# Folding four-rotor crop-spraying drone, 10 litres

## Who needs it
- Contract sprayers who treat small, scattered fields of rice and vegetables. They now walk the crop with knapsack sprayers.
- They own the drones, fly them daily in season and do their own repairs.

## Targets
- Carries 10 litres of spray liquid.
- Takes off at no more than 25 kg, the limit of its aviation class.
- Hovers for at least 9 minutes fully loaded, with a fifth of the charge left.
- Thrust of at least 1.5 times the take-off weight.
- Empties the tank in 5 minutes or less, over a swath of at least 4 m from 2 m above the crop.
- The tank drains while the drone flies 10 degrees nose down.
- Folds without tools into a load space of 800 x 650 mm, 700 mm high.
- Survives a 3 g landing with a full tank, even on one side.

## Must fit
- The operator's battery packs: 170 x 236 x 110 mm, 3.6 kg, 44.4 V, 16 Ah, 400 A.
- A pack is changed in the field without tools.
- Power can be cut from outside the body.

## Environment
- Hot, humid air, rain, dust and its own spray mist.
- Pesticides and liquid fertiliser, inside and out.
- Landings on field edges.

## Repair
- Blades and nozzle tips are changed at the field.
- A motor or a whole arm is changed with hand tools in the operator's shed.

## Making
- 200 a year.
- The maker is a small drone workshop with a few fitters. It has no large high-pressure moulds.

The designer's answer:

## What 25 kg and one charge demand

At 25 kg the drone weighs 245 N, so each rotor holds 61 N in hover. A 762 mm propeller has a disc of 0.456 m². Air passes it at √(61 / (2 × 1.2 × 0.456)) = 7.5 m/s, so four rotors need 1.84 kW ideally. At about 60 % from battery to air that is 3.1 kW, or 70 A. Four fifths of 16 Ah then lasts 11 minutes.

At full throttle each motor takes 47 A, 188 A in all. Thrust rises as (188 / 70)^(2/3) = 1.9 times the weight, or 118 N a rotor. For the structure I take full thrust as 132 N.

| Choice | Taken | Alternative | Why it loses |
|---|---|---|---|
| Propeller | 762 mm | 560 mm | Power rises by 762 / 560; hover falls to 8 minutes |
| Tank | Under the rotors' centre | 300 mm aft, behind the body | 98 N × 0.3 m loads each rear rotor with 16 N more when full, and none when empty |
| Fold | Sideways | Downward | The motor hangs 418 − 364 − 44 = 10 mm off the ground, with its nozzle turned in among the pump's hoses |
| Fold lock | Screwed sleeve | Latch on one side | 48 N m across 48 mm puts 1 kN on one hook |

## Stacking the body

Two decks stand 62 mm apart with most of the electronics between them. The battery lies on top under a canopy, 48 mm aft of centre, and the tank hangs below. Rotor axes are 1032 mm apart across and 940 mm fore and aft, which leaves 178 mm between the nearest tips.

Full thrust bends an arm by 132 × 0.486 = 64 N m where it enters its root block. The decks take this as a couple of about 1 kN each. Four pillars brace the upper deck round its hatch.

A 40 x 37 mm carbon tube sees about 40 MPa at its net section through the fork's pin hole, even if the fork carries nothing. The tubes have a glass outer ply and sit in anodised bores, glued except in the pods' clamps, so carbon does not touch bare aluminium.

## An arm joint closed by hand

Each arm turns on an upright 6 mm pin. One diagonal pair of arms folds 142 degrees and the other 128, so they wrap round the body one behind another. An M50 x 1.5 sleeve pulls the two halves face to face, and slides back 50 mm to free them.

A hand torque of 5 N m gives roughly 5 / (0.15 × 0.05) = 670 N. Acting 24 mm from the edge, that keeps the faces shut up to 16 N m. Hover applies 22 N m and full thrust 48 N m. The sleeve therefore carries bending as well: 52 N m on 2,720 mm³, counting only the ring inside its flutes, is 19 MPa. Against the 275 MPa or so at which 6061-T6 yields it is strong enough, but the faces may work and fret. A squeezed O-ring resists loosening; there is no positive catch. A sleeve that works loose lets the arm fold in flight, so a spring catch must hold each closed sleeve against turning. That need is missed. What has to be worked out is how the catch grips: the angle at which the sleeve closes shifts as the faces wear, and with twelve notches the next one is 1.5 / 12 = 0.125 mm of thread away, more than a hand can draw up. It must also let go before the sleeve slides back, and clear the folded arms. A fatigue test has to show how long the faces and the sleeve's thread last.

Leads and hose pass through the joint in rubber liners. They lie in two loose turns in the arm tube, with 70 mm of slack, of which folding draws 55 mm.

## Rotors

The motor is an 81 x 20 outrunner of 100 rpm/V, driving the propeller directly. Its constant is 0.0955 N m/A, so 47 A gives 4.5 N m. Hover needs 4.5 / 1.93 = 2.3 N m against 2.4 N m rated, which is tight in hot weather. The bell works as a fan and draws air past the speed controller and the winding. A burnt winding drops the drone, and spray mist would attack a bare one, so each is bought sealed in 0.2 mm of epoxy. Midway along the teeth this leaves 6.1 − 5 − 2 × 0.2 = 0.7 mm between the coils for air, and nothing at their inner ends. A thermistor in each winding reports through its speed controller, and the flight controller has yet to be set to call for landing 20 °C below the winding's rated temperature. A hover test with sealed windings and a full tank, in the hottest working weather, has to show whether a larger, heavier stator is needed. The shaft runs in two sealed 6901 bearings.

Each arm has a 100 A controller and 60 A plugs. The distribution board is rated at 220 A and the main plug at 250 A. That plug stands in the tail wall, so it can be pulled from outside and goes in last.

## From sump to nozzles

The tank floor falls 30 mm in 155 mm, or 11 degrees, from the nose to a sump. A tap, strainer and bought diaphragm pump sit below it. The pump is rated at 5 litres a minute and 3.5 bar; four nozzles use 2.4 litres a minute at 3 bar. The pump's two hose unions are acetal: in brass they would weigh 80 g more, while the resin and sensors of the four motors add 32 g. Only unbroken hose passes the electronics. Nozzles hang 240 mm below the pods, with their 110 degree fans turned across the flight path.

## Landing on one side

At 3 g the drone presses with 736 N. On one skid that is 368 N a leg. The leg leans 20 degrees, so the lever to the foot's mouth is 118 mm. That is 43 N m on 215 mm³, or 202 MPa in an 18 x 1 tube. The skid, held up by its end caps 95 mm outside the legs, sees 368 × 95 / 178 = 196 MPa between them. Both suit 7075-T6, which yields at about 500 MPa.

## Pieces at 200 a year

| Pieces | Material | Process | What it asks of the shape |
|---|---|---|---|
| Decks | 6061-T6, 1.2 mm | Laser-cut, anodised | Flat outlines |
| Fold halves, sleeves | 6061-T6 | Turned, milled | Round bodies with few cuts |
| Pods, feet, hubs | 6061-T6 | Milled | Corner radii for the cutter |
| Legs, skids | 7075-T6 tube | Sawn, drilled | Straight lengths |
| Canopy | ASA | Vacuum-formed | Draft, even skin |
| Body walls, camera housing | ASA | Printed | A flat face to lie on |
| Tank | HDPE | Rotation-moulded | Large radii, even wall |
| Filler neck, cap, outlet | HDPE | Turned | Round; neck and outlet are welded on |
| Skid tees | PA6-GF30 | Injection-moulded | Drafted bores |
| Lamp lenses | PC | Injection-moulded | Draft, thin walls |
| Skid caps | EPDM | Press-moulded | Open cells |

The motors' carriers, bells, shafts and cans are turned too. Only tees, lenses and skid caps need high-pressure moulds, and small ones: no such piece is longer than 60 mm. Stators, magnet rings, bearings, blades, carbon tubes, nozzles, pump, hoses and electronic modules are bought.

## Building and mending

Each motor is built first, then its pod, then the whole arm with its root block. Arms and electronics go on the lower deck, followed by walls, landing gear, tank and plumbing. The upper deck, battery and canopy close it; the propellers come last before the plug.

- **Battery:** pull the plug, undo four thumb screws, lift the canopy, open two straps.
- **Blade:** undo two bolts and lift the strap.
- **Nozzle tip:** unscrew the winged cap by hand.
- **Motor:** take out four screws under the pod, lift the motor and unplug it.
- **Arm:** remove battery and tray, unplug the leads through the hatch, free the hose at its outside tee, slide back the sleeve and drive out the hinge pin.

## Check against the brief

| Target | Verdict |
|---|---|
| 10 litres | To be tested; about 10.2 estimated to the neck |
| 25 kg | To be weighed, with no margin: 15.0 kg plus 10 kg of water. What catches, the flow meter's guard, the power board's coating and any baffles, thicker end caps or larger stators add must be saved elsewhere. Missed with a full tank of denser mix, which must be filled short; is 10 kg of such a mix enough for the buyer? |
| 9 minutes | To be tested; 11 estimated |
| 1.5 times thrust | To be tested; 1.9 estimated |
| Empty in 5 minutes | To be tested; 10 / 2.4 = 4.2 if the pump holds 3 bar at the nozzles |
| 4 m swath | To be tested; the fans span 1.03 + 4 × tan 55° = 6.7 m in still air |
| Drains at 10 degrees | To be tested; the floor falls 11 degrees, and warp of the moulded tank could use up the 1 degree to spare. About 0.01 litres estimated left in the sump |
| Folded size | Met, by hand: about 720 x 585 x 610 mm with blades stowed, against 800 x 650 x 700 |
| 3 g landing | To be tested; legs and skids hold by the sums above, but the feet need a drop test, and so do the moulded tees, which touch hard ground, as the skid bends about 6 mm and they clear it by 5.5; if they crack, thicker end caps must lift them |
| Battery fit and change | Change met, without tools, though the canopy must come off. Fit to be tried with the operator's packs: the tray leaves 0.5 mm a side, and must be bent wider if they vary by more |
| Power cut outside | Met at the tail plug |
| Rain, dust, mist, chemicals | To be tested; mist still reaches the windings, which rely on their 0.2 mm of epoxy. Dust and mist can also enter by the deck's eight drain holes, so the power board needs a protective coating |
| Field and shed repairs | Met; an arm is slow work |

The weak spots are the fold faces, the sleeves, the motor's small heat margin and its winding, which only a thin coat of epoxy keeps from the spray mist. The tank has no baffles against slosh; flights with it half full have to show whether it needs them. The flow meter clears the ground by only 37 mm, so stubble can reach it, and it needs a guard.

To the buyer: the model that follows does not yet include the sleeves' catches, the flow meter's guard, the power board's coating, or the weight saved to make up for them. All of these hold up its release.

design.py (build123d, millimetres) builds the pieces and their assembly, and ends with product, the parts list, where each made piece names the folder of its shop programs. Part 1 of 3:

FILE: design.py
"""Folding four-rotor crop sprayer with a 10 litre tank. The nose points to -y."""
import functools
import math

from build123d import *


def circle_points(radius, angles):
    return [(radius * math.cos(math.radians(a)), radius * math.sin(math.radians(a))) for a in angles]


# Layout. Along an arm, u runs outward from the motor axis, v to its left and w up from the tube's axis.
MOTOR_X, MOTOR_Y, ARM_Z, ARM_ANGLE = 516, 470, 418, 36
ROOT_U, FOLD_U = -486, -364
TUBE_D, TUBE_BORE, BOND_D = 40, 37, 40.3  # the tubes' glass outer ply, 0.15 of epoxy and the anodising keep carbon and aluminium apart
CLEAR = {3: 3.4, 4: 4.5, 5: 5.5}
PITCH = {3: 0.5, 4: 0.7, 5: 0.8, 6: 1}

# Body
FLOOR_Z, ROOF_Z, DECK_T = 380, 442, 1.2
DECK_UNDER, DECK_TOP, MID_Z = FLOOR_Z - DECK_T, ROOF_Z + DECK_T, (FLOOR_Z + ROOF_Z) / 2
ROOT_L, ROOT_W, ROOT_CHEEK, ROOT_TIE, ROOT_CORNER = 50, 52, 8, 14, 5.5  # length, cheeks and ties
ROOT_LOW, ROOT_HIGH = FLOOR_Z - ARM_Z, ROOF_Z - ARM_Z
ROOT_WINDOW = (-35, 19)
ROOT_POCKET, ROOT_POCKET_W, ROOT_SKIN = (34, 11), -29, 2  # under the tube, open to the inside only
ROOT_SCREWS = [(u, v) for u in (-ROOT_CHEEK / 2, ROOT_CHEEK / 2 - ROOT_L) for v in (-21, 21)]
ROOT_TAP, ROOT_DRILL, ROOT_BRIM = 9, 11.5, 2
LUG_W, LUG_T, LUG_H, LUG_SCREW_W, LUG_INSERT = 16, 8, 11, 29.5, 6  # the canopy's screws run in steel inserts
CROSS_PIN_D, CROSS_PIN_L, CROSS_PIN_HOLE = 5, 43, 5.1  # each seated tube is drilled through its fitting's hole, and a glass fibre pin is bonded in
COS, SIN = math.cos(math.radians(ARM_ANGLE)), math.sin(math.radians(ARM_ANGLE))
ROOT_X, ROOT_Y = MOTOR_X + ROOT_U * COS, MOTOR_Y + ROOT_U * SIN
BODY_X, BODY_Y, BODY_FACET = ROOT_X + ROOT_W / 2 * SIN, ROOT_Y + ROOT_W / 2 * COS, ROOT_X * COS + ROOT_Y * SIN
WALL_T, WALL_LIP, WALL_BOSS, WALL_PILOT, WALL_SCREW_IN = 1.2, 10, 10, 2.4, 5.5
SIDE_SCREWS, END_SCREWS = (-120, -40, 40, 120), (-50, 50)
HATCH, HATCH_EAR = (176, 252, 14), 22  # over the avionics and over the screws of board and tank
PILLAR_D, PILLAR_TAP, PILLAR_DRILL = 8, 9, 11.5  # four pillars carry the battery and keep the upper deck from buckling
GROMMET_HOLE, GROMMET_BORE, HOSE_WAY, LEAD_WAY = 12, 8, (114, 60), (114, -24)
DECK_DRAINS, DECK_DRAIN_D = [(x, y) for x in (-122, 122) for y in (-100, 20, 100)] + [(0, -186), (0, 186)], 4
AERIAL_AT, AERIAL_HOLE, AERIAL_L = (-121, 128), 6.5, 120
CAMERA_Z, LAMP_X, HOUSING = 411, 34.5, (102, 32, 23)
CAMERA, CAMERA_LENS = (30.2, 29.8, 26.8), (14, 6)
HEADLAMP_D, HEADLAMP_L, HEADLAMP_LENS = 19, 21, 15
HOUSING_SCREWS, HOUSING_T = [(-20, -10), (20, 10)], 1.6

# Canopy: an eight-sided frustum on a skirt. Outlines are half width, front, rear, front facet, rear facet, inside the edge radius.
CANOPY_R, CANOPY_T, CANOPY_DRAFT, CROWN_SLOPE = 11, 1.2, 3, 3
RIM_Z, SKIRT_Z, CROWN_Z, RIM_FLARE = 438.5, 463, 598, 2
SKIRT = (134, 199, 199, BODY_FACET - 9.8, BODY_FACET - 9.8)
CROWN = (53, 46, 172, 60, 134)
BADGE = (0.52, 46, 3, 40)  # how far up the face, radius, height, flank angle
SIDE_BADGE = (0.72, 17, 2, 25)
SIDE_BADGE_Y = 120
SCOOP = (0.37, 23, 0.9, 12, 6, 42)  # lower end and radius, upper end and radius, depth, flank angle
TOP_FIELD, TOP_FIELD_Y = (80, 130, 2), 78  # from the crown's front edge
GNSS_Y, GNSS_D, GNSS_H = 46, 54, 15
CROWN_FACE = Plane(Pos(0, -CROWN[1], CROWN_Z - 0.5) * Rot(-CROWN_SLOPE, 0, 0))
GNSS = CROWN_FACE.location * Pos(0, GNSS_Y, CANOPY_R + TOP_FIELD[2])
GNSS_SOCKET, GNSS_SOCKET_D = (34, -150), 8  # M8 x 1; the coiled lead lets the canopy be set down beside the body
SEAL, SIDE_SEAL, END_SEAL = 5, 302, 196  # splash strips of foam inside the skirt, open at the corners
SIDE_BRIM, END_BRIM = 3.2, 1  # the upper deck stands out so far, and squeezes the strips to 3.5
NOTCH_Z, NOTCH_D = 449, 34  # in the tail of the skirt, for the battery's leads
CANOPY_WASHER = (9, 4, 1.5, 1.2)  # outside, bore, free and squeezed; the rubber keeps a thumb screw from running back

BATTERY, BATTERY_R, BATTERY_Y = (170, 236, 110), 10, 48
TRAY_T, TRAY_R, TRAY_LIP, TRAY_RELIEF = 1.2, 1.2, 28, 2
TRAY_HALF = (BATTERY[0] / 2 + 0.5, BATTERY[1] / 2 + 0.5)
TRAY_SIDE, TRAY_END, TRAY_WINDOW, TRAY_BAR = 50, 50, (124, 92, 15), 14
TRAY_SCREWS = [(x, y) for x in (-72, 72) for y in (-46, 46)]
TRAY_LIFT = 3  # room for the straps
TRAY_Z = DECK_TOP + TRAY_LIFT
CUSHION_T, STRAP_W, STRAP_T, STRAP_Y, BUCKLE = 6, 25, 1.5, 66, (12, 31, 3)
BATTERY_Z = TRAY_Z + TRAY_T + CUSHION_T
SOCKET_X, SOCKET, SOCKET_SCREW_X, SOCKET_FLANGE = 42, (36, 18), 25, (14, 18)  # in the tail wall, so that the plug is pulled from outside
SOCKET_L, PLUG_L, SOCKET_PAD = 24, 24, (66, 4)
SHROUD_T, SHROUD_L, MAIN_PIN_L = 1.5, 12, 11  # the plug's nose enters the socket's shroud
BOARD, BOARD_Y, BOARD_T, BOARD_LIFT = (104, 84), 82, 2, 10
BOARD_SCREWS = [(x, y) for x in (-46, 46) for y in (-36, 36)]
BOARD_TOP = FLOOR_Z + BOARD_LIFT + BOARD_T
ARM_SOCKETS = [(34, -17), (34, 17), (-34, 17), (-34, -17)]
AUX_SOCKETS = [(18, -33), (-18, -33)]  # pump, power module
BOARD_INLET = 22
INLET_PINS, XT60_PINS, XT30_PINS = (10, 5.5), (3.6, 4.5), (2.5, 2.7)  # half pitch and hole, to the sizes of 6 AWG, XT60 and XT30
CONTROLLER, CONTROLLER_Y, CONTROLLER_PAD = (73, 48, 23), -8, 3
MODULES = {"Power module": ((34, 53, 15), (-84, 36)), "Receiver": ((51, 41, 13), (-30, -88)), "Bus hub": ((50, 56, 14), (32, -88))}

# Fold: the fork is on the root and the tongue on the arm. The sleeve is a union nut: its lip bears on the fork's shoulder,
# and its thread draws the tongue against the fork, face to face. Profiles are (diameter, u) from the joint face.
PIN_V, PIN_D, PIN_L, KNUCKLE_R, KNUCKLE_BLEND = -15, 6, 28, 6.5, 5.2
TONGUE_W, SLOT_W, CUT_BACK, CUT_BACK_V, SPOT_D = 11, 14.2, 10.5, -1, 8
FOLD_WASHER = (13, 6.2, 2)  # rubber, squeezed by a fifth on each side of the tongue: 2 N m keeps a folded arm folded
PIN_PRESS, PIN_RUN = PIN_D - 0.02, PIN_D + 0.03
WAY_D, WAY_V, WAY_L, LINER_BORE = 24, 4.6, 12.5, 21  # rubber liners keep leads and hose off the edges
END_FOLD, SIDE_FOLD, TONGUE_RELIEF = 142, 128, 19  # the arms wrap round the body
LOCK_D, LOCK_PITCH, LOCK_TRAVEL, LOCK_THREAD = 50, 1.5, 50, (10, 20)  # M50 x 1.5, greased
GUIDE_D, STUB_D, HOLLOW_D, LOCK_SHOULDER = 48, 43.4, 36, -33
RING, RING_GROOVE = (44, 1.5), (46.7, -44, -42)  # a greased O-ring, squeezed by a tenth on the thread's last turns and free beyond
FORK_SEAT, TONGUE_SEAT, FORK_WAIST = -22, 19, (44, -27, -7)
FORK_OUT = [(42.6, -78), (STUB_D, -77.6), (STUB_D, -52), (RING[0], -50), (RING[0], LOCK_SHOULDER), (47.4, LOCK_SHOULDER), (GUIDE_D, LOCK_SHOULDER + 0.3), (GUIDE_D, KNUCKLE_R)]
FORK_IN = [(41.1, -78), (BOND_D, -77.6), (BOND_D, FORK_SEAT), (HOLLOW_D, FORK_SEAT), (HOLLOW_D, -WAY_L), (0, -WAY_L)]
TONGUE_OUT = [(GUIDE_D, -KNUCKLE_R), (GUIDE_D, 8), (LOCK_D, LOCK_THREAD[0]), (LOCK_D, LOCK_THREAD[1]), (STUB_D, 23), (STUB_D, 49.6), (42.6, 50)]
TONGUE_IN = [(0, WAY_L), (HOLLOW_D, WAY_L), (HOLLOW_D, TONGUE_SEAT), (BOND_D, TONGUE_SEAT), (BOND_D, 49.6), (41.1, 50)]
FORK_PIN_U, TONGUE_PIN_U = -64, 36
SLEEVE_D, SLEEVE_THREAD = 54, (6.5, LOCK_THREAD[1])
SLEEVE_OUT = [(49, -46), (50, -45.5), (50, -37), (SLEEVE_D, -33), (SLEEVE_D, 19), (52.5, SLEEVE_THREAD[1])]
SLEEVE_IN = [(44.2, -46), (44.2, LOCK_SHOULDER), (48.1, LOCK_SHOULDER), (48.1, SLEEVE_THREAD[0]), (LOCK_D, SLEEVE_THREAD[0]), (LOCK_D, SLEEVE_THREAD[1])]
FLUTES, FLUTE_D, FLUTE_DEPTH, FLUTE_END = 12, 14, 1.5, 4

# Motor pod
POD_D, POD_LOW, POD_TOP, POD_EDGE = 88.6, -22.5, 7, 6
NECK_W, NECK_U, NECK_BLEND, SHOULDER_U = 45, -66, 20, -47
CLAMP_D, CLAMP_BORE, CLAMP_U, TUBE_END_U = 44, 40.15, -95, -49
POD_PIN_U = -60  # a cross pin holds the motor upright and the pod on its tube
EAR_W, EAR_LOW, EAR_BLEND, EAR_RUN_OUT, EAR_SPOT, SLIT_W, SLIT_U = 61, -7, 5.2, 8, 7.5, 1.5, -70
CLAMP_SCREWS = [(u, v) for u in (-90.5, -81.5) for v in (-26, 26)]
WELL_D, WELL_FLOOR, WELL_BLEND, SEAT_W, LOBE_R = 85.6, -20.5, 4, 3, 4.2
MOTOR_SCREW_ANGLES = (60, 120, 240, 300)
MOTOR_SCREWS = circle_points(36, MOTOR_SCREW_ANGLES)
MOTOR_SCREW_SEAT, MOTOR_SCREW_BORE = -3, 6
WIRE_WAY, WIRE_WAY_W, WIRE_WAY_L, LAMP_WAY_U, LAMP_WAY_D = (32, 17, 7), -6.5, 10, -34, 4.5
AIR_INLETS, AIR_INLET = [(0, v) for v in (-32, 32)], (18, 9)  # cooling air comes in past the speed controller, and rain runs out
HOSE_SLOT = (-81, 20, 10)  # middle, length, width
HOSE_EXIT_L = 13  # shorter than the slot in the tube, since the clamp's lower strap pulls on both sides of it
LENS, LENS_U, LENS_T, LENS_R = (42, 28, 13), -41, 1.6, 7
LENS_SCREWS, LENS_TAP, LENS_DRILL = [(-46.5, v) for v in (-6, 6)], 5, 6.5
LAMP_BOARD, LAMP_BOARD_T = (37, 23), 1.6
PAD_D, PAD_TOP, PAD_BAR = 34, -17.5, 8  # a raised pad takes the screws of drop rod and speed controller
ESC, ESC_PLATE, ESC_SCREWS = (56, 37, 10), 2, [(0, v) for v in (-21.5, 21.5)]
PHASE_PLUG, PHASE_PLUG_AT = (21, 8), (16, -6)  # MR60

# Outrunner 81 x 20, 36 slots and 42 poles. Profiles are (diameter, w)
BEARING, BEARING_SEAT = (12, 24, 6), 23.99  # 6901-2RS in an M7 seat
PILLAR_TOP, BELL_UNDER, BELL_TOP = 40.5, 41.5, 47
BEARINGS_W = (SEAT_W, PILLAR_TOP - BEARING[2])
STATOR_D, STATOR_BORE, STATOR_W, STATOR_H, YOKE_D, SLOTS, TOOTH_W = 81, 29, 12, 20, 61, 36, 2.1
CARRIER_OUT = [(84.5, SEAT_W), (85.5, SEAT_W + 0.5), (85.5, POD_TOP), (56, POD_TOP), (32, STATOR_W), (28.95, STATOR_W), (28.95, PILLAR_TOP - 0.5), (28, PILLAR_TOP)]
CARRIER_IN = [(24.8, SEAT_W), (BEARING_SEAT, SEAT_W + 0.4), (BEARING_SEAT, SEAT_W + BEARING[2]), (22, SEAT_W + BEARING[2]),
              (22, BEARINGS_W[1]), (BEARING_SEAT, BEARINGS_W[1]), (BEARING_SEAT, PILLAR_TOP - 0.4), (24.8, PILLAR_TOP)]
CARRIER_WINDOW, SPOKE_W, SPOKE_BLEND = (33, 81), 9, 4.2
MAGNET_BORE, MAGNET_D, MAGNET_TOP, POLES = 81.8, 85.9, STATOR_W + STATOR_H, 42
# The bell is a centrifugal fan: air comes in under the can and through the pod, passes the winding and leaves over the can.
# Its vanes carry the can and stop the magnets. Bell, can and magnets are balanced as one, with putty between the vanes.
CAN_LOW, CAN_TOP, VANE_LOW = 10, 37, 35.5
VENTS, VENT_W, VENT_FROM, VENT_TOP = 10, 18, 34, 42.5
CAN_OUT = [(88.2, CAN_LOW), (POD_D, CAN_LOW + 0.2), (POD_D, CAN_TOP)]
CAN_IN = [(86.6, CAN_LOW), (86, CAN_LOW + 0.3), (86, CAN_TOP)]
BELL_OUT = [(85.2, MAGNET_TOP), (85.95, MAGNET_TOP + 0.4), (85.95, CAN_TOP), (POD_D, CAN_TOP), (POD_D, 43.5), (87.6, 44), (54, 44), (48, BELL_TOP)]
BELL_IN = [(82.4, MAGNET_TOP), (82.4, VANE_LOW), (62, VANE_LOW), (62, BELL_UNDER), (13.6, BELL_UNDER), (13, BELL_UNDER + 0.3), (13, BELL_TOP)]
SHAFT_OUT = [(11, 3.5), (12, 4), (12, BELL_UNDER), (13.03, 42.5), (13.03, BELL_TOP), (15.95, BELL_TOP), (15.95, 49), (15, 49.5)]
SHAFT_TAP, SHAFT_DRILL, SHAFT_HOLLOW = 11, 14.5, (8.5, 27)
SPACER = (14.5, 12.2, BEARINGS_W[1] - BEARINGS_W[0] - BEARING[2])  # outside, bore, length; matched to the carrier within 0.02

# Folding propeller 762 x 229
PROP_D, PROP_PITCH, PIVOT = 762, 229, 33
HUB_W, HUB_T, HUB_POST, HUB_EAR_R, HUB_EAR_T, HUB_PILOT = 26, 7, 4, 5, 5, 16
HUB_SCREWS = [(x, y) for x in (-9, 9) for y in (-18, 18)]
BLADE_T, WASHER_T, HUB_STRAP_T, BLADE_PLAY = 10, 1, 3, 0.2
DRAG_RING, DRAG_GROOVE, DRAG_GAP = (14, 2), (2.5, 1.4), 0.2  # an O-ring, squeezed by a fifth, presses the washers on each blade
HUB_GAP = DRAG_GAP + BLADE_T + 2 * WASHER_T
POST_X = PIVOT - HUB_W / 2 - BLADE_PLAY
BUSH = (8, 5.2, HUB_GAP)
BLADE_ROWS = [(52, 24, 8.5), (66, 28, 8), (85, 44, 7), (115, 59, 6), (150, 61, 5.2), (200, 54, 4.4), (250, 45, 3.6), (300, 36, 2.9), (345, 27, 2.2), (372, 19, 1.7), (PROP_D / 2, 10, 1.2)]  # radius, chord, thickness
BLADE_SWING = 90

# Drop rod and nozzle, (diameter, w)
ROD_D, ROD_BORE, ROD_PITCH, ROD_TOP, ROD_END, ROD_THREAD = 14, 10, 1, -90, -202, 10  # M14 x 1 at both ends
SEAL_T, SEAL_GAP = 2, 1.6  # flat seals, free and squeezed
ROD_MOUTH, ROD_SEAT, ROD_RELIEF = ROD_TOP - ROD_THREAD, ROD_TOP + SEAL_GAP, 14.2
ROD_FLANGE, ROD_PILOT, ROD_PILOT_L = POD_LOW - 3.5, 19, 2
ROD_SOCKET_OUT = [(16.5, ROD_MOUTH), (19, -92), (19, ROD_FLANGE), (33, ROD_FLANGE), (33, POD_LOW)]
ROD_SPIGOT = [(ROD_PILOT - 0.1, POD_LOW), (ROD_PILOT - 0.1, POD_LOW + 1.1), (ROD_PILOT - 0.9, POD_LOW + 1.5)]
ROD_WAY, ROD_HOLLOW = (5, -81), (16, -70)  # the way for the liquid, and the dry hollow over it
ROD_SCREWS = circle_points(13.2, (0, 120, 240))
INLET_W, INLET_SLOPE, INLET_TUBE, INLET_L, REDUCER_L = -85, 54, (4, 2.5), 46, 24
STUD_D, STUD_L, STUD_SEAT, STUD_THREAD, STUD_GRIP = 8, 14, 8.5, 5, 11  # push-in stud M5 for 4 tube
VALVE_W, CAP_W = -220, -236
NOZZLE_HEADINGS = (180, -80, 0, -110)  # of the bodies only: each tip is turned to fan across the flight path, and its cap clamps it there

# Landing gear. s runs up a leg from the skid's axis.
SKID_X, SKID_L, LEG_Y, LEG_LEAN, GEAR_D, GEAR_WALL = 226, 562, 175, 20, 18, 1
SKID_WALL, GEAR_BOLT = 0.8, 4.2
SKID_CAP_D, SKID_CAP_L, SKID_CAP_FLOOR, SKID_CAP_EDGE, SKID_CAP_BORE = 35, 34, 6, 4, 17.2
SKID_CAP_CELLS, SKID_CAP_CELL = circle_points(12.8, range(0, 360, 40)), (5, 26)  # open toward the leg, they soften a landing
SKID_Z = SKID_CAP_D / 2
# A foot is milled in one piece. Its leg bottoms in the socket, and a tab carries the tank
FOOT_T, FOOT_EAR, FOOT_BLEND = 5, 5.5, 5.2
FOOT_D, FOOT_BORE, FOOT_SEAT, FOOT_GUSSET, FOOT_MOUTH = 24, 18.1, 6, 13.5, 40  # the last three down the leg from the deck
GUSSET, GUSSET_X = (35, 24.4), 8
LEG_TOP = (DECK_UNDER - SKID_Z) / math.cos(math.radians(LEG_LEAN))
LEG_FROM, LEG_TO, LEG_BOLTS = 11.5, LEG_TOP - FOOT_SEAT, (34, LEG_TOP - 26)
TEE_D, TEE_L, TEE_H, TEE_BORE, TEE_BOSS, TEE_ACROSS = 24, 44, 48, 18.3, 9, 25

# Tank, 10.2 litres to the neck: sizes of the faceted core, inside the edge radius
TANK_R, TANK_T = 16, 3
TANK_TOP = DECK_UNDER - FOOT_T
TANK_X, TANK_Y, TANK_HIGH, TANK_CHINE = 85, 113, TANK_TOP - TANK_R, 206
TANK_POINT_Z, TANK_POINTS = 271, (-159, 145)
SUMP, SUMP_Y, SUMP_Z = (76, 36), 60, 176
TANK_BOTTOM = SUMP_Z - TANK_R
FILLER_AT, SPOUT_R, SPOUT_TOP, SPOUT_LOW, SPOUT_SLOPE, SPOUT_EDGE, SPOUT_BLEND = (-30, 242), 40, 362, 312, 22, 12, 5
FILLER_D, FILLER_PITCH, FILLER_BORE, FILLER_HOLE, SPIGOT_L = 56, 3, 46, 50, 2.5
NECK_OUT = [(FILLER_HOLE - 0.2, -SPIGOT_L), (FILLER_HOLE - 0.2, 0), (62, 0), (62, 3), (52, 3), (52, 9), (FILLER_D, 9), (FILLER_D, 20), (52, 22)]
NECK_IN = [(FILLER_BORE, -SPIGOT_L), (FILLER_BORE, 20.5), (48.5, 20.5), (48.5, 22)]
BREATHER_D = 6  # a duckbill valve lets air in and no liquid out
LID_OUT = [(63, 7), (64, 7.5), (64, 30), (60, 32)]
LID_IN = [(FILLER_D, 7), (FILLER_D, 18.6), (56.6, 18.6), (56.6, 23.6), (44, 23.6), (44, 28), (BREATHER_D, 28), (BREATHER_D, 32)]
LID_SEAL = (56.8, 45, 2)
HANGERS = [(x, y) for x in (-78, 78) for y in (-108, 108)]
INSERT_D, INSERT_L, POCKET_D, POCKET_L = 8, 10, 7, 12  # inserts cut their thread in blind, moulded bosses, so that the wall stays whole
OUTLET_AT, OUTLET_D, OUTLET_HOLE, OUTLET_THREAD, OUTLET_PITCH = (-20, SUMP_Y), 10, 21, 16, 1.5  # M16 x 1.5 for the tap
OUTLET_OUT = [(22, -16), (24, -15), (24, -3), (34, -3), (34, 0), (OUTLET_HOLE - 0.2, 0), (OUTLET_HOLE - 0.2, SPIGOT_L)]

# Pump and plumbing
PUMP_Z, PUMP_D, PUMP_FRONT, PUMP_L, PORT_Y, PORT_X = 124, 52, -148, 123, -116, 33
HEAD_Y = (-131, -93)
PUMP_FEET, PUMP_FOOT_T = [(x, y) for x in (-31, 31) for y in (-64, -32)], 5
PLATE_Z, PLATE_T, PLATE_W, PLATE_WINDOW = 156, 2, 90, (46, 68, 10)
PUMP_POSTS = [(x, y) for y in (-93, -14) for x in (-37, 37)]
PUMP_SPACERS = [(7, CLEAR[4], length) for length in (25, 10)]  # front and rear
HOSE, RISER, ARM_HOSE, HOSE_GRIP, UNION_L = (12, 8), (10, 6.5), (8, 6), 13, 30
SUCTION_Z, STRAINER_X, METER_Z, SPLIT_Z = 66, -98, 48, 124
ARM_TEE, ARM_TEE_SLOPE = (150, 348), 35  # outside the body: only unbroken hose passes the avionics
TAP_D, METER_ANGLE, TIE_Z, TIE = 32, 63, 75.5, (1.2, 4.5)  # the flow meter is tied to the tap's body
METER_AT = tuple(a + b for a, b in zip(OUTLET_AT, *circle_points(TAP_D, [METER_ANGLE])))
TAP_TOP, TAP_THREAD = TANK_BOTTOM + OUTLET_OUT[0][1] - SEAL_GAP - SUCTION_Z, 20
TAP_PORT, STRAINER_PORT, METER_PORT, TEE_PORT, ARM_TEE_PORT = 32, 20, 28, 28, 22
SUCTION_LOOP = [(-226, 30, 77), (-240, -30, 95), (-203, -92, 116)]
PRESSURE_LOOP = [(174, -74, 103), (200, -4, 76), (172, 66, 54)]
LEFT_RISER = [(-140, 80, 139), (-196, 54, 184), (-222, 26, 248), (-207, 4, 304)]
RIGHT_RISER = [(92, 76, 106), (146, 54, 113), (186, 34, 155), (200, 16, 216), (202, 3, 292)]

UP = (Align.CENTER, Align.CENTER, Align.MIN)
DOWN = (Align.CENTER, Align.CENTER, Align.MAX)
CUT = Mode.SUBTRACT
ARMS = [Pos(x * MOTOR_X, y * MOTOR_Y, ARM_Z) * Rot(0, 0, a) for x, y, a in
        ((1, -1, -ARM_ANGLE), (1, 1, ARM_ANGLE), (-1, 1, 180 - ARM_ANGLE), (-1, -1, 180 + ARM_ANGLE))]
ROOTS = [arm * Pos(ROOT_U, 0, 0) for arm in ARMS]
FOLDS = [arm * Pos(FOLD_U, 0, 0) for arm in ARMS]


def at(place, *point):
    """A point given in a place's own frame, in the product's frame."""
    return list((place * Pos(*point)).position)


def way(place, *direction):
    return list(Vector(at(place, *direction)) - place.position)


def tan(degrees):
    return math.tan(math.radians(degrees))


DECK_ROOT_HOLES = [tuple(at(root, u, v, 0)[:2]) for root in ROOTS for u, v in ROOT_SCREWS]
DECK_WALL_HOLES = [(s * (BODY_X - WALL_SCREW_IN), y) for s in (-1, 1) for y in SIDE_SCREWS] + [(x, s * (BODY_Y - WALL_SCREW_IN)) for s in (-1, 1) for x in END_SCREWS]
HOSE_WAYS = [(x * HOSE_WAY[0], y * HOSE_WAY[1]) for x in (-1, 1) for y in (-1, 1)]


# ---------------------------------------------------------------- sketches that several pieces use
def half_section(outside, inside=(), axis="Z"):
    """The half section of a round piece, from profiles of (diameter, position) that run the same way."""
    inside = inside or [(0, outside[0][1]), (0, outside[-1][1])]
    if inside[-1][0] == 0 and inside[-1][1] != outside[-1][1]:
        inside = [*inside, (0, outside[-1][1])]
    if inside[0][0] == 0 and inside[0][1] != outside[0][1]:
        inside = [(0, outside[0][1]), *inside]
    points = [(d / 2, z) if axis == "Z" else (z, d / 2) for d, z in [*outside, *inside[::-1]]]
    with BuildSketch(Plane.XZ if axis == "Z" else Plane.XY) as section:
        with BuildLine():
            Polyline(points, close=True)
        make_face()
    return section.sketch


def octagon(half, front, rear, front_facet, rear_facet, grow=0):
    """Corners of a plan whose four facets stand square to the arms, anticlockwise from the nose."""
    half, front, rear, front_facet, rear_facet = (size + grow for size in (half, front, rear, front_facet, rear_facet))
    right = [((front_facet - front * SIN) / COS, -front), (half, (half * COS - front_facet) / SIN), (half, (rear_facet - half * COS) / SIN), ((rear_facet - rear * SIN) / COS, rear)]
    return right + [(-x, y) for x, y in right[::-1]]


def ring(outside, bore, length):
    with BuildPart() as part:
        Cylinder(outside / 2, length, align=UP)
        Cylinder(bore / 2, length, align=UP, mode=CUT)
    return part.part


def turned(outside, inside=()):
    with BuildPart() as part:
        revolve(half_section(outside, inside), Axis.Z)
    return part.part


# ---------------------------------------------------------------- canopy
def canopy_face(k):
    """The k-th sloping face of the canopy: its outer plane, with the origin over the middle of its lower edge, and the middle of its upper edge in that plane."""
    low, high = octagon(*SKIRT), octagon(*CROWN)
    a, b, c, d = Vector(*low[k - 1], SKIRT_Z), Vector(*low[k], SKIRT_Z), Vector(*high[k - 1], CROWN_Z), Vector(*high[k], CROWN_Z)
    plane = Plane((a + b) / 2, x_dir=b - a, z_dir=(b - a).cross(c - a))
    return plane.offset(CANOPY_R), plane.to_local_coords((c + d) / 2)


def drop(plane, radius, corner):
    """A circle with its upper right quarter squared."""
    with BuildSketch(plane) as sketch:
        Circle(radius)
        Rectangle(radius, radius, align=Align.MIN)
        fillet(sketch.vertices().sort_by(lambda p: p.X + p.Y)[-1], corner)
    return sketch.sketch


def taper_slot(plane, low, low_r, high, high_r):
    """Two circles and their common tangents."""
    along = (high - low).normalized()
    lean = math.degrees(math.acos((low_r - high_r) / (high - low).length))
    left, right = along.rotate(Axis.Z, lean), along.rotate(Axis.Z, -lean)
    with BuildSketch(plane) as sketch:
        with BuildLine():
            ThreePointArc(low + left * low_r, low - along * low_r, low + right * low_r)
            Line(low + right * low_r, high + right * high_r)
            ThreePointArc(high + right * high_r, high + along * high_r, high + left * high_r)
            Line(high + left * high_r, low + left * low_r)
        make_face()
    return sketch.sketch


def rounded_field(plane, width, length, radius):
    with BuildSketch(plane) as sketch:
        RectangleRounded(width, length, radius)
    return sketch.sketch


def skirt_outline(z, radius):
    with BuildSketch(Plane.XY.offset(z)) as sketch:
        Polygon(*octagon(*SKIRT, (SKIRT_Z - RIM_Z) * tan(CANOPY_DRAFT)), align=None)
        offset(amount=radius)
    return sketch.sketch


@functools.cache
def canopy_body(inset, low=RIM_Z):
    """The canopy as a solid, inset from its outer skin and cut off at a height."""
    base_z = RIM_Z - 30
    with BuildPart() as body:
        levels = ((base_z, octagon(*SKIRT, (SKIRT_Z - base_z) * tan(CANOPY_DRAFT))), (SKIRT_Z, octagon(*SKIRT)), (CROWN_Z, octagon(*CROWN)))
        rims = [[(x, y, z) for x, y in outline] for z, outline in levels]
        facets = [(low[k - 1], low[k], high[k], high[k - 1]) for low, high in zip(rims, rims[1:]) for k in range(8)]
        add(Solid(Shell([Face(Wire.make_polygon(corners)) for corners in (rims[0][::-1], *facets, rims[-1])])))
        split(bisect_by=CROWN_FACE, keep=Keep.BOTTOM)
        offset(amount=CANOPY_R - inset, kind=Kind.ARC)
        split(bisect_by=Plane.XY.offset(low), keep=Keep.TOP)
        # the rim flares out at 45 degrees
        bend = RIM_Z + RIM_FLARE - inset * tan(22.5)
        loft([skirt_outline(z, CANOPY_R - inset + bend - z) for z in (low, bend + 1)], ruled=True)
        # raised fields on the nose and on both sides
        for k, (up, radius, high, flank), across in ((0, BADGE, 0), (2, SIDE_BADGE, SIDE_BADGE_Y), (6, SIDE_BADGE, -SIDE_BADGE_Y)):
            face, top = canopy_face(k)
            face = face.shift_origin(face.from_local_coords((across, up * top.Y)))
            levels = [(h - inset, inset * tan(flank / 2) + h / tan(flank)) for h in (-0.5, high)]
            loft([drop(face.offset(h), radius - less, 10 - less) for h, less in levels], ruled=True)
        # field on the crown
        crown = Plane(CROWN_FACE.location * Pos(0, TOP_FIELD_Y, CANOPY_R))
        levels = [(h - inset, inset * tan(20) + h / tan(40)) for h in (-0.5, TOP_FIELD[2])]
        loft([rounded_field(crown.offset(h), TOP_FIELD[0] - 2 * less, TOP_FIELD[1] - 2 * less, 16 - less) for h, less in levels], ruled=True)
        # a scoop in each front corner
        start, start_r, end, end_r, deep, flank = SCOOP
        for k in (1, 7):
            face, top = canopy_face(k)
            levels = [(h - inset, inset * tan(flank / 2) + h / tan(flank)) for h in (-deep, 0.5)]
            loft([taper_slot(face.offset(h), top * start, start_r + more, top * end, end_r + more) for h, more in levels], ruled=True, mode=CUT)
    return body.part


def make_canopy():
    with BuildPart() as canopy:
        add(canopy_body(0))
        add(canopy_body(CANOPY_T, RIM_Z - 5), mode=CUT)
        with Locations(*[root * Pos(0, 0, LUG_SCREW_W) * Rot(0, 90, 0) for root in ROOTS]):
            Cylinder(CLEAR[4] / 2, 12, mode=CUT)
        with Locations(GNSS):
            Cylinder(CLEAR[4] / 2, 8, mode=CUT)
        with Locations(Pos(SOCKET_X, BODY_Y, NOTCH_Z) * Rot(90, 0, 0)):
            Cylinder(NOTCH_D / 2, 20, mode=CUT)
    return canopy.part


def seal_strip(length):
    with BuildPart() as strip:
        Box(length, SEAL, SEAL, align=(Align.CENTER, Align.MAX, Align.CENTER))
    return strip.part


# ---------------------------------------------------------------- body
PILLARS = [(x, BATTERY_Y + y) for x, y in TRAY_SCREWS]
BOARD_POSTS = [(x, BOARD_Y + y) for x, y in BOARD_SCREWS]
LOWER_DECK_HOLES = {
    CLEAR[5]: HANGERS,
    CLEAR[4]: DECK_ROOT_HOLES + PILLARS,
    CLEAR[3]: DECK_WALL_HOLES + BOARD_POSTS,
    DECK_DRAIN_D: DECK_DRAINS,
    GROMMET_HOLE: [*HOSE_WAYS, LEAD_WAY],
    AERIAL_HOLE: [AERIAL_AT],
}
UPPER_DECK_HOLES = {
    CLEAR[4]: DECK_ROOT_HOLES + PILLARS,
    CLEAR[3]: DECK_WALL_HOLES,
    GNSS_SOCKET_D + 0.3: [GNSS_SOCKET],
}


def hatch_outline():
    """An ear reaches in over each pillar."""
    with BuildSketch() as sketch:
        RectangleRounded(*HATCH)
        for x, y in PILLARS:
            SlotCenterPoint((math.copysign(HATCH[0] / 2, x), y), (x, y), HATCH_EAR, mode=CUT)
        fillet([p for p in sketch.vertices() if abs(abs(p.X) - HATCH[0] / 2) < 1e-4 and abs(p.Y) < HATCH[1] / 2 - HATCH[2] - 1], 5)
    return sketch.sketch


def deck_outline(upper):
    with BuildSketch() as sketch:
        if upper:
            Polygon(*octagon(BODY_X + SIDE_BRIM, *[BODY_Y + END_BRIM] * 2, BODY_FACET, BODY_FACET), align=None)
            # notches for the lugs
            with Locations(*[Pos(0, 0, -ARM_Z) * root for root in ROOTS]):
                RectangleRounded(2 * LUG_T + 1.6, LUG_W + 1.6, 1.5, mode=CUT)
            add(hatch_outline(), mode=CUT)
        else:
            Polygon(*octagon(BODY_X, BODY_Y, BODY_Y, *[BODY_FACET + ROOT_BRIM] * 2), align=None)
    return sketch.sketch


def deck(upper, holes):
    with BuildPart() as plate:
        extrude(deck_outline(upper), DECK_T)
        for d, places in holes.items():
            with Locations(*places):
                Hole(d / 2)
    return plate.part


def make_lower_deck():
    return deck(False, LOWER_DECK_HOLES)


def make_upper_deck():
    return deck(True, UPPER_DECK_HOLES)


def wall(half, slope, screws, holes=()):
    """A side of the body, lying on its outer face: x along it, y up, z inward. Its ends follow the root blocks."""
    high = ROOF_Z - FLOOR_Z
    with BuildPart() as part:
        with BuildSketch(Plane.XZ):
            end, inner = (half - 0.3 - deep / slope for deep in (WALL_T, WALL_LIP))
            Polygon((-end, 0), (end, 0), (end, WALL_T), (inner, WALL_LIP), (-inner, WALL_LIP), (-end, WALL_T), align=None)
        extrude(amount=high / 2, both=True)
        with BuildSketch(Plane.XY.offset(WALL_T)):
            Rectangle(2 * half, high - 2 * WALL_T)
            with Locations(*[(x, 0) for x in screws]):
                Rectangle(2, high, mode=CUT)
            with Locations(*[(x, s * high / 2) for x in screws for s in (-1, 1)]):
                RectangleRounded(WALL_BOSS, 2 * WALL_BOSS, 2, mode=CUT)
        extrude(amount=WALL_LIP, mode=CUT)
        with Locations(*[Pos(x, s * high / 2, WALL_SCREW_IN) * Rot(90, 0, 0) for x in screws for s in (-1, 1)]):
            Cylinder(WALL_PILOT / 2, 17, mode=CUT)
        for d, x, y in holes:
            with Locations((x, y)):
                Hole(d / 2)
    return part.part


def make_side_wall():
    return wall(octagon(BODY_X, BODY_Y, BODY_Y, BODY_FACET, BODY_FACET)[2][1], COS / SIN, SIDE_SCREWS)


def end_wall(holes):
    return wall(octagon(BODY_X, BODY_Y, BODY_Y, BODY_FACET, BODY_FACET)[0][0], SIN / COS, END_SCREWS, holes)


def make_nose_wall():
    return end_wall([(10, 0, 0), (8, -LAMP_X, 0), (8, LAMP_X, 0)] + [(CLEAR[3], -x, y) for x, y in HOUSING_SCREWS])


def make_tail_wall():
    """A pad backs the battery socket's flange."""
    length, thick = SOCKET_PAD
    with BuildPart() as part:
        add(end_wall([]))
        with Locations((SOCKET_X, 0)):
            Box(length, ROOF_Z - FLOOR_Z, thick, align=UP)
            Box(SOCKET[0] + 0.6, SOCKET[1] + 0.6, thick, align=UP, mode=CUT)
            with Locations((0, 0, thick)):
                Box(length, SOCKET[1] + 6, WALL_LIP, align=UP, mode=CUT)
            with Locations((-SOCKET_SCREW_X, 0), (SOCKET_SCREW_X, 0)):
                Hole(CLEAR[3] / 2)
    return part.part


def make_camera_housing():
    """Its back is z = 0; the camera and both lamps go in from behind and the nose wall shuts them in."""
    length, high, deep = HOUSING
    with BuildPart() as housing:
        with BuildSketch() as outline:
            SlotOverall(length, high)
            RectangleRounded(50, high + 6, 5)
        extrude(amount=deep)
        chamfer(housing.faces().sort_by(Axis.Z)[-1].edges(), 1.5)
        with BuildSketch():
            SlotOverall(length - 2 * HOUSING_T, high - 2 * HOUSING_T)
            Rectangle(CAMERA[0] + 2 * HOUSING_T + 0.4, high, mode=CUT)
            with Locations((-LAMP_X, 0), (LAMP_X, 0)):
                Circle(HEADLAMP_D / 2 + HOUSING_T + 0.2, mode=CUT)
            with Locations(*HOUSING_SCREWS):
                Rectangle(8, 10, mode=CUT)
        extrude(amount=deep - 2.4, mode=CUT)
        Box(CAMERA[0] + 0.4, CAMERA[1] + 0.4, CAMERA[2] - CAMERA_LENS[1], align=UP, mode=CUT)
        Hole(CAMERA_LENS[0] / 2 + 0.3)
        with Locations((-LAMP_X, 0), (LAMP_X, 0)):
            Cylinder(HEADLAMP_D / 2 + 0.2, HEADLAMP_L, align=UP, mode=CUT)
            Hole(HEADLAMP_LENS / 2 + 0.2)
        with Locations(*HOUSING_SCREWS):
            Cylinder(WALL_PILOT / 2, 9, align=UP, mode=CUT)
    return housing.part


def root_notches():
    with BuildSketch() as sketch:
        with Locations(*[(-ROOT_L / 2, s * (ROOT_TIE + ROOT_W) / 2) for s in (-1, 1)]):
            RectangleRounded(ROOT_L - 2 * ROOT_CHEEK, ROOT_W, ROOT_CORNER)
    return sketch.sketch


def root_pocket():
    with BuildSketch(Plane.YZ.offset(-ROOT_SKIN)) as sketch:
        with Locations((0, ROOT_POCKET_W)):
            SlotOverall(*ROOT_POCKET)
    return sketch.sketch


def make_root_block():
    """Two cheeks carry the root tube between the decks; the lug takes a canopy screw."""
    low, high = ROOT_WINDOW
    with BuildPart() as block:
        with Locations((-ROOT_L / 2, 0, ROOT_LOW)):
            Box(ROOT_L, ROOT_W, ROOT_HIGH - ROOT_LOW, align=UP)
        with Locations((-LUG_T / 2, 0, ROOT_HIGH)):
            Box(LUG_T, LUG_W, LUG_H, align=UP)
        with BuildSketch(Plane.XZ):
            with Locations((-ROOT_L / 2, (low + high) / 2)):
                RectangleRounded(ROOT_L - 2 * ROOT_CHEEK, high - low, ROOT_CORNER)
        extrude(amount=ROOT_W, both=True, mode=CUT)
        extrude(root_notches(), ROOT_W, both=True, mode=CUT)
        extrude(root_pocket(), -ROOT_L, mode=CUT)
        revolve(half_section([(BOND_D, -ROOT_L), (BOND_D, -0.5), (BOND_D + 1, 0)], axis="X"), Axis.X, mode=CUT)
        for face in (Plane.XY.offset(ROOT_HIGH), Plane((0, 0, ROOT_LOW), x_dir=(1, 0, 0), z_dir=(0, 0, -1))):
            with Locations(face), Locations(*ROOT_SCREWS):
                Cylinder(2, ROOT_TAP, align=DOWN, mode=CUT)
                Cylinder(1.65, ROOT_DRILL, align=DOWN, mode=CUT)
        with Locations((-ROOT_L / 2, 0)):
            Hole(CROSS_PIN_HOLE / 2)
        with Locations(Pos(0, 0, LUG_SCREW_W) * Rot(0, 90, 0)):
            Cylinder(LUG_INSERT / 2, LUG_T, align=DOWN, mode=CUT)
    return block.part


def make_deck_pillar():
    high = ROOF_Z - FLOOR_Z
    with BuildPart() as pillar:
        Cylinder(PILLAR_D / 2, high, align=UP)
        with Locations(Pos(), Pos(0, 0, high) * Rot(180, 0, 0)):
            Cylinder(2, PILLAR_TAP, align=UP, mode=CUT)
            Cylinder(1.65, PILLAR_DRILL, align=UP, mode=CUT)
    return pillar.part


def tray_windows():
    with BuildSketch() as sketch:
        with GridLocations(0, TRAY_WINDOW[1] + TRAY_BAR, 1, 2):
            RectangleRounded(*TRAY_WINDOW)
    return sketch.sketch


def tray_floor():
    with BuildSketch() as sketch:
        RectangleRounded(*(2 * (half - TRAY_R - TRAY_RELIEF) for half in TRAY_HALF), 8)
    return sketch.sketch


def make_battery_tray():
    with BuildPart() as tray:
        extrude(tray_floor(), TRAY_T)
        for plane, half, width in zip((Plane.XZ, Plane.YZ), TRAY_HALF, (TRAY_SIDE, TRAY_END)):
            with BuildSketch(plane):
                with Locations((0, TRAY_LIP)):
                    RectangleRounded(2 * (half + TRAY_T), 2 * TRAY_LIP, TRAY_R + TRAY_T)
                    RectangleRounded(2 * half, 2 * (TRAY_LIP - TRAY_T), TRAY_R, mode=CUT)
                    Rectangle(4 * half, TRAY_LIP, align=(Align.CENTER, Align.MIN), mode=CUT)
            extrude(amount=width / 2, both=True)
        with Locations(*TRAY_SCREWS):
            Hole(CLEAR[4] / 2)
        extrude(tray_windows(), TRAY_T, mode=CUT)
    return tray.part


def battery_pad_outline():
    with BuildSketch() as sketch:
        RectangleRounded(BATTERY[0] - 8, BATTERY[1] - 8, 8)
        with Locations(*TRAY_SCREWS):
            Circle(4.2, mode=CUT)
        add(tray_windows(), mode=CUT)
    return sketch.sketch


def make_battery_pad():
    with BuildPart() as pad:
        extrude(battery_pad_outline(), CUSHION_T)
    return pad.part


def make_controller_pad():
    with BuildPart() as pad:
        extrude(rounded_field(Plane.XY, CONTROLLER[0] - 3, CONTROLLER[1] - 3, 4), CONTROLLER_PAD)
    return pad.part


def make_power_board():
    with BuildPart() as board:
        extrude(rounded_field(Plane.XY, *BOARD, 4), BOARD_T)
        with Locations(*BOARD_SCREWS):
            Hole(1.6)
        for places, (half, d) in (([(0, BOARD_INLET)], INLET_PINS), (ARM_SOCKETS, XT60_PINS), (AUX_SOCKETS, XT30_PINS)):
            with Locations(*places), Locations((-half, 0), (half, 0)):
                Hole(d / 2)
    return board.part


# ---------------------------------------------------------------- fold
def knuckle_outline(side, relief):
    """A hinge half seen along its pin: side -1 is the fork. The sloping relief is the stop of the folded arm."""
    far = 100
    with BuildSketch() as sketch:
        Polygon(*[(0, PIN_V), (side * far, PIN_V - far * tan(relief)), (side * far, far / 2), (0, far / 2)][::side], align=None)
        with Locations((0, PIN_V)):
            Circle(KNUCKLE_R)
        fillet([p for p in sketch.vertices() if abs(math.hypot(p.X, p.Y - PIN_V) - KNUCKLE_R) < 1e-4 and (abs(p.X) < 1e-4 or abs(side * p.X * tan(relief) + p.Y - PIN_V) < 1e-4)], KNUCKLE_BLEND)
    return sketch.sketch


def fork_relief(fold):
    return 180 - fold - TONGUE_RELIEF


def fork(fold):
    waist, *ends = FORK_WAIST
    with BuildPart() as part:
        revolve(half_section(FORK_OUT, FORK_IN, "X"), Axis.X)
        revolve(half_section([(LOCK_D, u) for u in ends], [(waist, u) for u in ends], "X"), Axis.X, mode=CUT)
        extrude(knuckle_outline(-1, fork_relief(fold)), LOCK_D, both=True, mode=Mode.INTERSECT)
        with BuildSketch(Plane.YZ):
            with Locations((WAY_V, 0)):
                Circle(WAY_D / 2)
        extrude(amount=20, both=True, mode=CUT)
        with Locations((-CUT_BACK, 0)):
            Box(LOCK_D, LOCK_D, SLOT_W, align=(Align.MIN, Align.MAX, Align.CENTER), mode=CUT)
        with Locations((0, PIN_V, PIN_L / 2)):
            Cylinder(SPOT_D / 2, LOCK_D, align=UP, mode=CUT)
            Hole(PIN_PRESS / 2)
        with Locations((FORK_PIN_U, 0)):
            Hole(CROSS_PIN_HOLE / 2)
    return part.part


def make_end_fork():
    return fork(END_FOLD)


def make_side_fork():
    return fork(SIDE_FOLD)


def make_tongue():
    with BuildPart() as part:
        revolve(half_section(TONGUE_OUT, TONGUE_IN, "X"), Axis.X)
        extrude(knuckle_outline(1, TONGUE_RELIEF), LOCK_D, both=True, mode=Mode.INTERSECT)
        with BuildSketch(Plane.YZ):
            with Locations((WAY_V, 0)):
                Circle(WAY_D / 2)
        extrude(amount=18, both=True, mode=CUT)
        with Locations(*[(CUT_BACK, CUT_BACK_V, s * (TONGUE_W + LOCK_D) / 2) for s in (-1, 1)]):
            Box(LOCK_D, LOCK_D, LOCK_D, align=(Align.MAX, Align.MAX, Align.CENTER), mode=CUT)
        with Locations((0, PIN_V)):
            Hole(PIN_RUN / 2)
        with Locations((TONGUE_PIN_U, 0)):
            Hole(CROSS_PIN_HOLE / 2)
    return part.part


FLUTE_R = SLEEVE_D / 2 - FLUTE_DEPTH + FLUTE_D / 2


def make_lock_sleeve():
    groove, *ends = RING_GROOVE
    with BuildPart() as sleeve:
        revolve(half_section(SLEEVE_OUT, SLEEVE_IN), Axis.Z)
        revolve(half_section([(groove, u) for u in ends]), Axis.Z, mode=CUT)
        with BuildSketch(Plane.XY.offset(FLUTE_END)):
            with PolarLocations(FLUTE_R, FLUTES):
                Circle(FLUTE_D / 2)
        extrude(amount=-50, mode=CUT)
    return sleeve.part


def carbon_tube(start, end, pins, slot=None):
    with BuildPart() as tube:
        revolve(half_section([(TUBE_D, start), (TUBE_D, end)], [(TUBE_BORE, start), (TUBE_BORE, end)], "X"), Axis.X)
        with Locations(*pins):
            Hole(CROSS_PIN_HOLE / 2)
        if slot:
            with BuildSketch():
                with Locations((slot[0], 0)):
                    SlotOverall(*slot[1:])
            extrude(amount=-TUBE_D, mode=CUT)
    return tube.part


POD_PIN = Pos(POD_PIN_U, 0) * Rot(90, 0, 0)


def make_root_tube():
    return carbon_tube(ROOT_U - ROOT_L, FOLD_U + FORK_SEAT, (Pos(ROOT_U - ROOT_L / 2, 0), Pos(FOLD_U + FORK_PIN_U, 0)))


def make_arm_tube():
    return carbon_tube(FOLD_U + TONGUE_SEAT, TUBE_END_U, (Pos(FOLD_U + TONGUE_PIN_U, 0), POD_PIN), HOSE_SLOT)


# ---------------------------------------------------------------- pod and motor
def pod_plan(ears=True):
    with BuildSketch() as sketch:
        Circle(POD_D / 2)
        Rectangle(-CLAMP_U, NECK_W, align=(Align.MAX, Align.CENTER))
        fillet([p for p in sketch.vertices() if CLAMP_U < p.X < 0 and abs(abs(p.Y) - NECK_W / 2) < 1e-4], NECK_BLEND)
        if ears:
            side = [(SLIT_U, NECK_W / 2), (SLIT_U - (EAR_W - NECK_W) / 2, EAR_W / 2), (CLAMP_U, EAR_W / 2)]
            Polygon(*side, *[(u, -v) for u, v in side[::-1]], align=None)
            fillet([p for p in sketch.vertices() if abs(p.X - SLIT_U) < 1e-4], EAR_RUN_OUT)
    return sketch.sketch


def clamp_section():
    """The tube clamp seen from the arm: a ring with an ear on each side."""
    with BuildSketch(Plane.YZ.offset(CLAMP_U)) as sketch:
        Circle(CLAMP_D / 2)
        with Locations((0, (POD_TOP + EAR_LOW) / 2)):
            Rectangle(2 * EAR_W, POD_TOP - EAR_LOW)
        fillet([p for p in sketch.vertices() if abs(p.X) < CLAMP_D / 2 and min(abs(p.Y - w) for w in (POD_TOP, EAR_LOW)) < 1e-4], EAR_BLEND)
    return sketch.sketch

def well_outline():
    with BuildSketch() as sketch:
        Circle(WELL_D / 2)
        for x, y in MOTOR_SCREWS:
            with Locations(Pos(x, y) * Rot(0, 0, math.degrees(math.atan2(y, x)))):
                SlotCenterPoint((10, 0), (0, 0), 2 * LOBE_R, mode=CUT)
        fillet([p for p in sketch.vertices() if abs(math.hypot(p.X, p.Y) - WELL_D / 2) < 1e-4 and abs(p.Y) > 1], 5.2)
    return sketch.sketch


def pad_outline():
    with BuildSketch() as sketch:
        Circle(PAD_D / 2)
        SlotCenterPoint((0, 0), ESC_SCREWS[-1], PAD_BAR)
        fillet([p for p in sketch.vertices() if abs(math.hypot(p.X, p.Y) - PAD_D / 2) < 1e-4 and abs(p.Y) > 1], 4.2)
    return sketch.sketch


def wire_way():
    with BuildSketch(Plane.YZ.offset(TUBE_END_U)) as sketch:
        with Locations((0, WIRE_WAY_W)):
            RectangleRounded(*WIRE_WAY)
    return sketch.sketch


def floor_slots():
    with BuildSketch() as sketch:
        with Locations(*AIR_INLETS):
            SlotOverall(*AIR_INLET)
        with Locations((HOSE_SLOT[0], 0)):
            SlotOverall(HOSE_EXIT_L, HOSE_SLOT[2])
    return sketch.sketch


def well():
    with BuildPart() as room:
        with BuildSketch(Plane.XY.offset(WELL_FLOOR)):
            add(well_outline())
        extrude(amount=POD_TOP - WELL_FLOOR)
        fillet(room.faces().sort_by(Axis.Z)[0].edges(), WELL_BLEND)
        with BuildSketch(Plane.XY.offset(WELL_FLOOR)):
            add(pad_outline())
        extrude(amount=PAD_TOP - WELL_FLOOR, mode=CUT)
    return room.part


def make_pod():
    with BuildPart() as clamp:
        extrude(clamp_section(), SHOULDER_U - CLAMP_U)
        extrude(pod_plan(), CLAMP_D, both=True, mode=Mode.INTERSECT)
        with Locations((NECK_U, 0, 0)):
            Box(POD_D, POD_D, CLAMP_D, align=(Align.MIN, Align.CENTER, Align.MAX), mode=CUT)
    with BuildPart() as pod:
        with BuildSketch(Plane.XY.offset(POD_LOW)):
            add(pod_plan(False))
        extrude(amount=POD_TOP - POD_LOW)
        fillet([e for e in pod.faces().sort_by(Axis.Z)[0].edges() if e.center().X > CLAMP_U + 1], POD_EDGE)
        split(bisect_by=Plane.YZ.offset(NECK_U), keep=Keep.TOP)
        add(clamp.part)
        # tube seat, slit and the way for the wires
        revolve(half_section([(CLAMP_BORE + 1, CLAMP_U), (CLAMP_BORE, CLAMP_U + 0.5), (CLAMP_BORE, TUBE_END_U)], axis="X"), Axis.X, mode=CUT)
        with Locations((SLIT_U, 0)):
            Box(40, POD_D, SLIT_W, align=(Align.MAX, Align.CENTER, Align.CENTER), mode=CUT)
        extrude(wire_way(), WIRE_WAY_L, mode=CUT)
        with Locations(POD_PIN):
            Hole(CROSS_PIN_HOLE / 2)
        # well for the speed controller, and the seat of the motor
        add(well(), mode=CUT)
        with Locations((0, 0, SEAT_W)):
            Cylinder(WELL_D / 2, POD_TOP - SEAT_W, align=UP, mode=CUT)
        extrude(floor_slots(), -CLAMP_D, mode=CUT)
        with Locations(*CLAMP_SCREWS):
            Cylinder(CLEAR[4] / 2, CLAMP_D, align=UP, mode=CUT)
            Cylinder(2, CLAMP_D, align=DOWN, mode=CUT)
            with Locations((0, 0, POD_TOP)):
                Cylinder(EAR_SPOT / 2, CLAMP_D, align=UP, mode=CUT)
        with Locations(Plane((0, 0, POD_LOW), x_dir=(1, 0, 0), z_dir=(0, 0, -1))):
            with Locations(*MOTOR_SCREWS):
                CounterBoreHole(CLEAR[3] / 2, MOTOR_SCREW_BORE / 2, MOTOR_SCREW_SEAT - POD_LOW)
            Hole(ROD_PILOT / 2, ROD_PILOT_L)
            with Locations(*ROD_SCREWS, *ESC_SCREWS):
                Hole(1.5, PAD_TOP - POD_LOW)
            with Locations(*LENS_SCREWS):
                Hole(1.5, LENS_TAP)
                Hole(1.25, LENS_DRILL)
            with Locations((LAMP_WAY_U, 0)):
                Hole(LAMP_WAY_D / 2, WELL_FLOOR - POD_LOW)
    return pod.part


def carrier_windows():
    hub, rim = CARRIER_WINDOW
    with BuildSketch() as sketch:
        Circle(rim / 2)
        Circle(hub / 2, mode=CUT)
        for angle in MOTOR_SCREW_ANGLES[:2]:
            Rectangle(2 * rim, SPOKE_W, rotation=angle, mode=CUT)
        fillet([p for p in sketch.vertices() if abs(p.Y) > 1], SPOKE_BLEND)
    return sketch.sketch


def make_stator_carrier():
    with BuildPart() as carrier:
        revolve(half_section(CARRIER_OUT, CARRIER_IN), Axis.Z)
        with Locations(*MOTOR_SCREWS):
            Hole(1.5)
        extrude(carrier_windows(), STATOR_W, mode=CUT)
    return carrier.part


def make_motor_shaft():
    with BuildPart() as shaft:
        revolve(half_section(SHAFT_OUT), Axis.Z)
        with Locations((0, 0, SHAFT_OUT[0][1])):
            Cylinder(2.5, SHAFT_TAP, align=UP, mode=CUT)
            Cylinder(2.1, SHAFT_DRILL, align=UP, mode=CUT)
        with Locations((0, 0, SHAFT_OUT[-1][1])):
            Hole(SHAFT_HOLLOW[0] / 2, SHAFT_HOLLOW[1])
    return shaft.part


def make_bearing_spacer():
    return ring(*SPACER)


def make_rotor_can():
    return turned(CAN_OUT, CAN_IN)


def make_bell():
    with BuildPart() as bell:
        revolve(half_section(BELL_OUT, BELL_IN), Axis.Z)
        with Locations(*HUB_SCREWS):
            Hole(1.5)
        with BuildSketch(Plane.XY.offset(VENT_TOP)):
            with PolarLocations(VENT_FROM + VENT_W, VENTS):
                SlotCenterToCenter(2 * VENT_W, VENT_W)
        extrude(amount=MAGNET_TOP - VENT_TOP, mode=CUT)
    return bell.part


def hub_bar():
    with BuildSketch() as sketch:
        SlotCenterToCenter(2 * PIVOT, HUB_W)
    return sketch.sketch


def hub_plan():
    x, y = HUB_SCREWS[-1]
    with BuildSketch() as sketch:
        add(hub_bar())
        RectangleRounded(2 * (x + HUB_EAR_R), 2 * (y + HUB_EAR_R), HUB_EAR_R)
        fillet([p for p in sketch.vertices() if abs(abs(p.Y) - HUB_W / 2) < 1e-4 and abs(p.X) < PIVOT - 1], 4.2)
    return sketch.sketch


def make_hub():
    """The two posts carry the strap and stop the folded blades."""
    with BuildPart() as hub:
        extrude(hub_plan(), HUB_EAR_T)
        extrude(hub_bar(), HUB_T)
        with Locations(*[(s * (POST_X - HUB_POST / 2), 0, HUB_T) for s in (-1, 1)]):
            Box(HUB_POST, HUB_W, HUB_GAP, align=UP)
        with Locations((0, 0, HUB_EAR_T)):
            Box(2 * (POST_X - HUB_POST), HUB_W, HUB_T, align=UP, mode=CUT)
        Hole(HUB_PILOT / 2)
        with Locations(*HUB_SCREWS):
            Hole(CLEAR[3] / 2)
        with Locations((-PIVOT, 0, HUB_T - DRAG_GROOVE[1]), (PIVOT, 0, HUB_T - DRAG_GROOVE[1])):
            add(ring(sum(DRAG_RING) + DRAG_GROOVE[0], sum(DRAG_RING) - DRAG_GROOVE[0], DRAG_GROOVE[1]), mode=CUT)
            Hole(2.5)
    return hub.part


def hub_strap_outline():
    with BuildSketch() as sketch:
        add(hub_bar())
        with Locations((-PIVOT, 0), (PIVOT, 0)):
            Circle(CLEAR[5] / 2, mode=CUT)
        SlotOverall(24, 12, mode=CUT)
    return sketch.sketch


def make_hub_strap():
    with BuildPart() as strap:
        extrude(hub_strap_outline(), HUB_STRAP_T)
    return strap.part


def make_blade_bush():
    return ring(*BUSH)


def blade_section(radius, chord, thick, hand):
    """A cambered section, twisted to the pitch; it fades into the flat root."""
    airfoil = min((radius - BLADE_ROWS[0][0]) / (BLADE_ROWS[2][0] - BLADE_ROWS[0][0]), 1)
    twist = airfoil * math.atan(PROP_PITCH / (2 * math.pi * radius))
    points = []
    for k in range(16):
        turn = k * math.pi / 8
        x = (1 - math.cos(turn)) / 2
        y = chord * (0.5 - 0.1 * airfoil - x)
        z = thick / 2 * math.sin(turn) * (1 + 0.65 * airfoil * math.cos(turn)) + 0.16 * airfoil * chord * x * (1 - x)
        points.append((radius - PIVOT, hand * (y * math.cos(twist) - z * math.sin(twist)), y * math.sin(twist) + z * math.cos(twist)))
    return Face(Wire([Edge.make_spline(points, periodic=True, parameters=list(range(17)))]))


def blade(hand):
    """Hand 1 lifts when it turns anticlockwise, seen from above. The origin is the pivot."""
    with BuildPart() as part:
        loft([blade_section(*row, hand) for row in BLADE_ROWS])
        with BuildSketch():
            Circle(HUB_W / 2)
            Rectangle(BLADE_ROWS[0][0] - PIVOT + 3, HUB_W, align=(Align.MIN, Align.CENTER))
            Circle(BUSH[0] / 2 + 0.05, mode=CUT)
        extrude(amount=BLADE_T / 2, both=True)
    return part.part


def make_stator_core():
    with BuildPart() as core:
        with BuildSketch(Plane.XY.offset(STATOR_W)):
            Circle(YOKE_D / 2)
            Circle(YOKE_D / 2 - 2.5, mode=CUT)
            with PolarLocations((YOKE_D + STATOR_D) / 4 - 0.5, SLOTS):
                Rectangle((STATOR_D - YOKE_D) / 2, TOOTH_W)
            with PolarLocations(STATOR_D / 2, SLOTS):
                Rectangle(2.2, 5.4)
            with PolarLocations((YOKE_D + STATOR_BORE) / 4 - 0.5, 6):
                Rectangle((YOKE_D - STATOR_BORE) / 2 - 2, 2.2)
            Circle(STATOR_BORE / 2 + 1.5)
            Circle(STATOR_D / 2, mode=Mode.INTERSECT)
            Circle(STATOR_BORE / 2, mode=CUT)
        extrude(amount=STATOR_H)
    return core.part


def make_winding():
    """A coil round each tooth; the ring under them joins the three phases."""
    with BuildPart() as winding:
        with Locations((0, 0, STATOR_W + STATOR_H / 2)), PolarLocations(35, SLOTS):
            Box(8.2, 5, STATOR_H + 5)
            Box(8.2, TOOTH_W + 0.1, STATOR_H + 0.1, mode=CUT)
        with Locations((0, 0, STATOR_W - 3.5)):
            add(ring(66, 59, 2))
    return winding.part


def make_magnet_ring():
    with BuildPart() as magnets:
        with BuildSketch(Plane.XY.offset(STATOR_W)):
            Circle(MAGNET_D / 2)
            Circle(MAGNET_BORE / 2, mode=CUT)
            with PolarLocations(MAGNET_BORE / 2, POLES):
                Rectangle(2.4, 0.9, mode=CUT)
        extrude(amount=STATOR_H)
    return magnets.part


PHASE_MOUTH = Pos(*PHASE_PLUG_AT, ESC[2] + PHASE_PLUG[1] / 2) * Rot(-90, 0, 0)
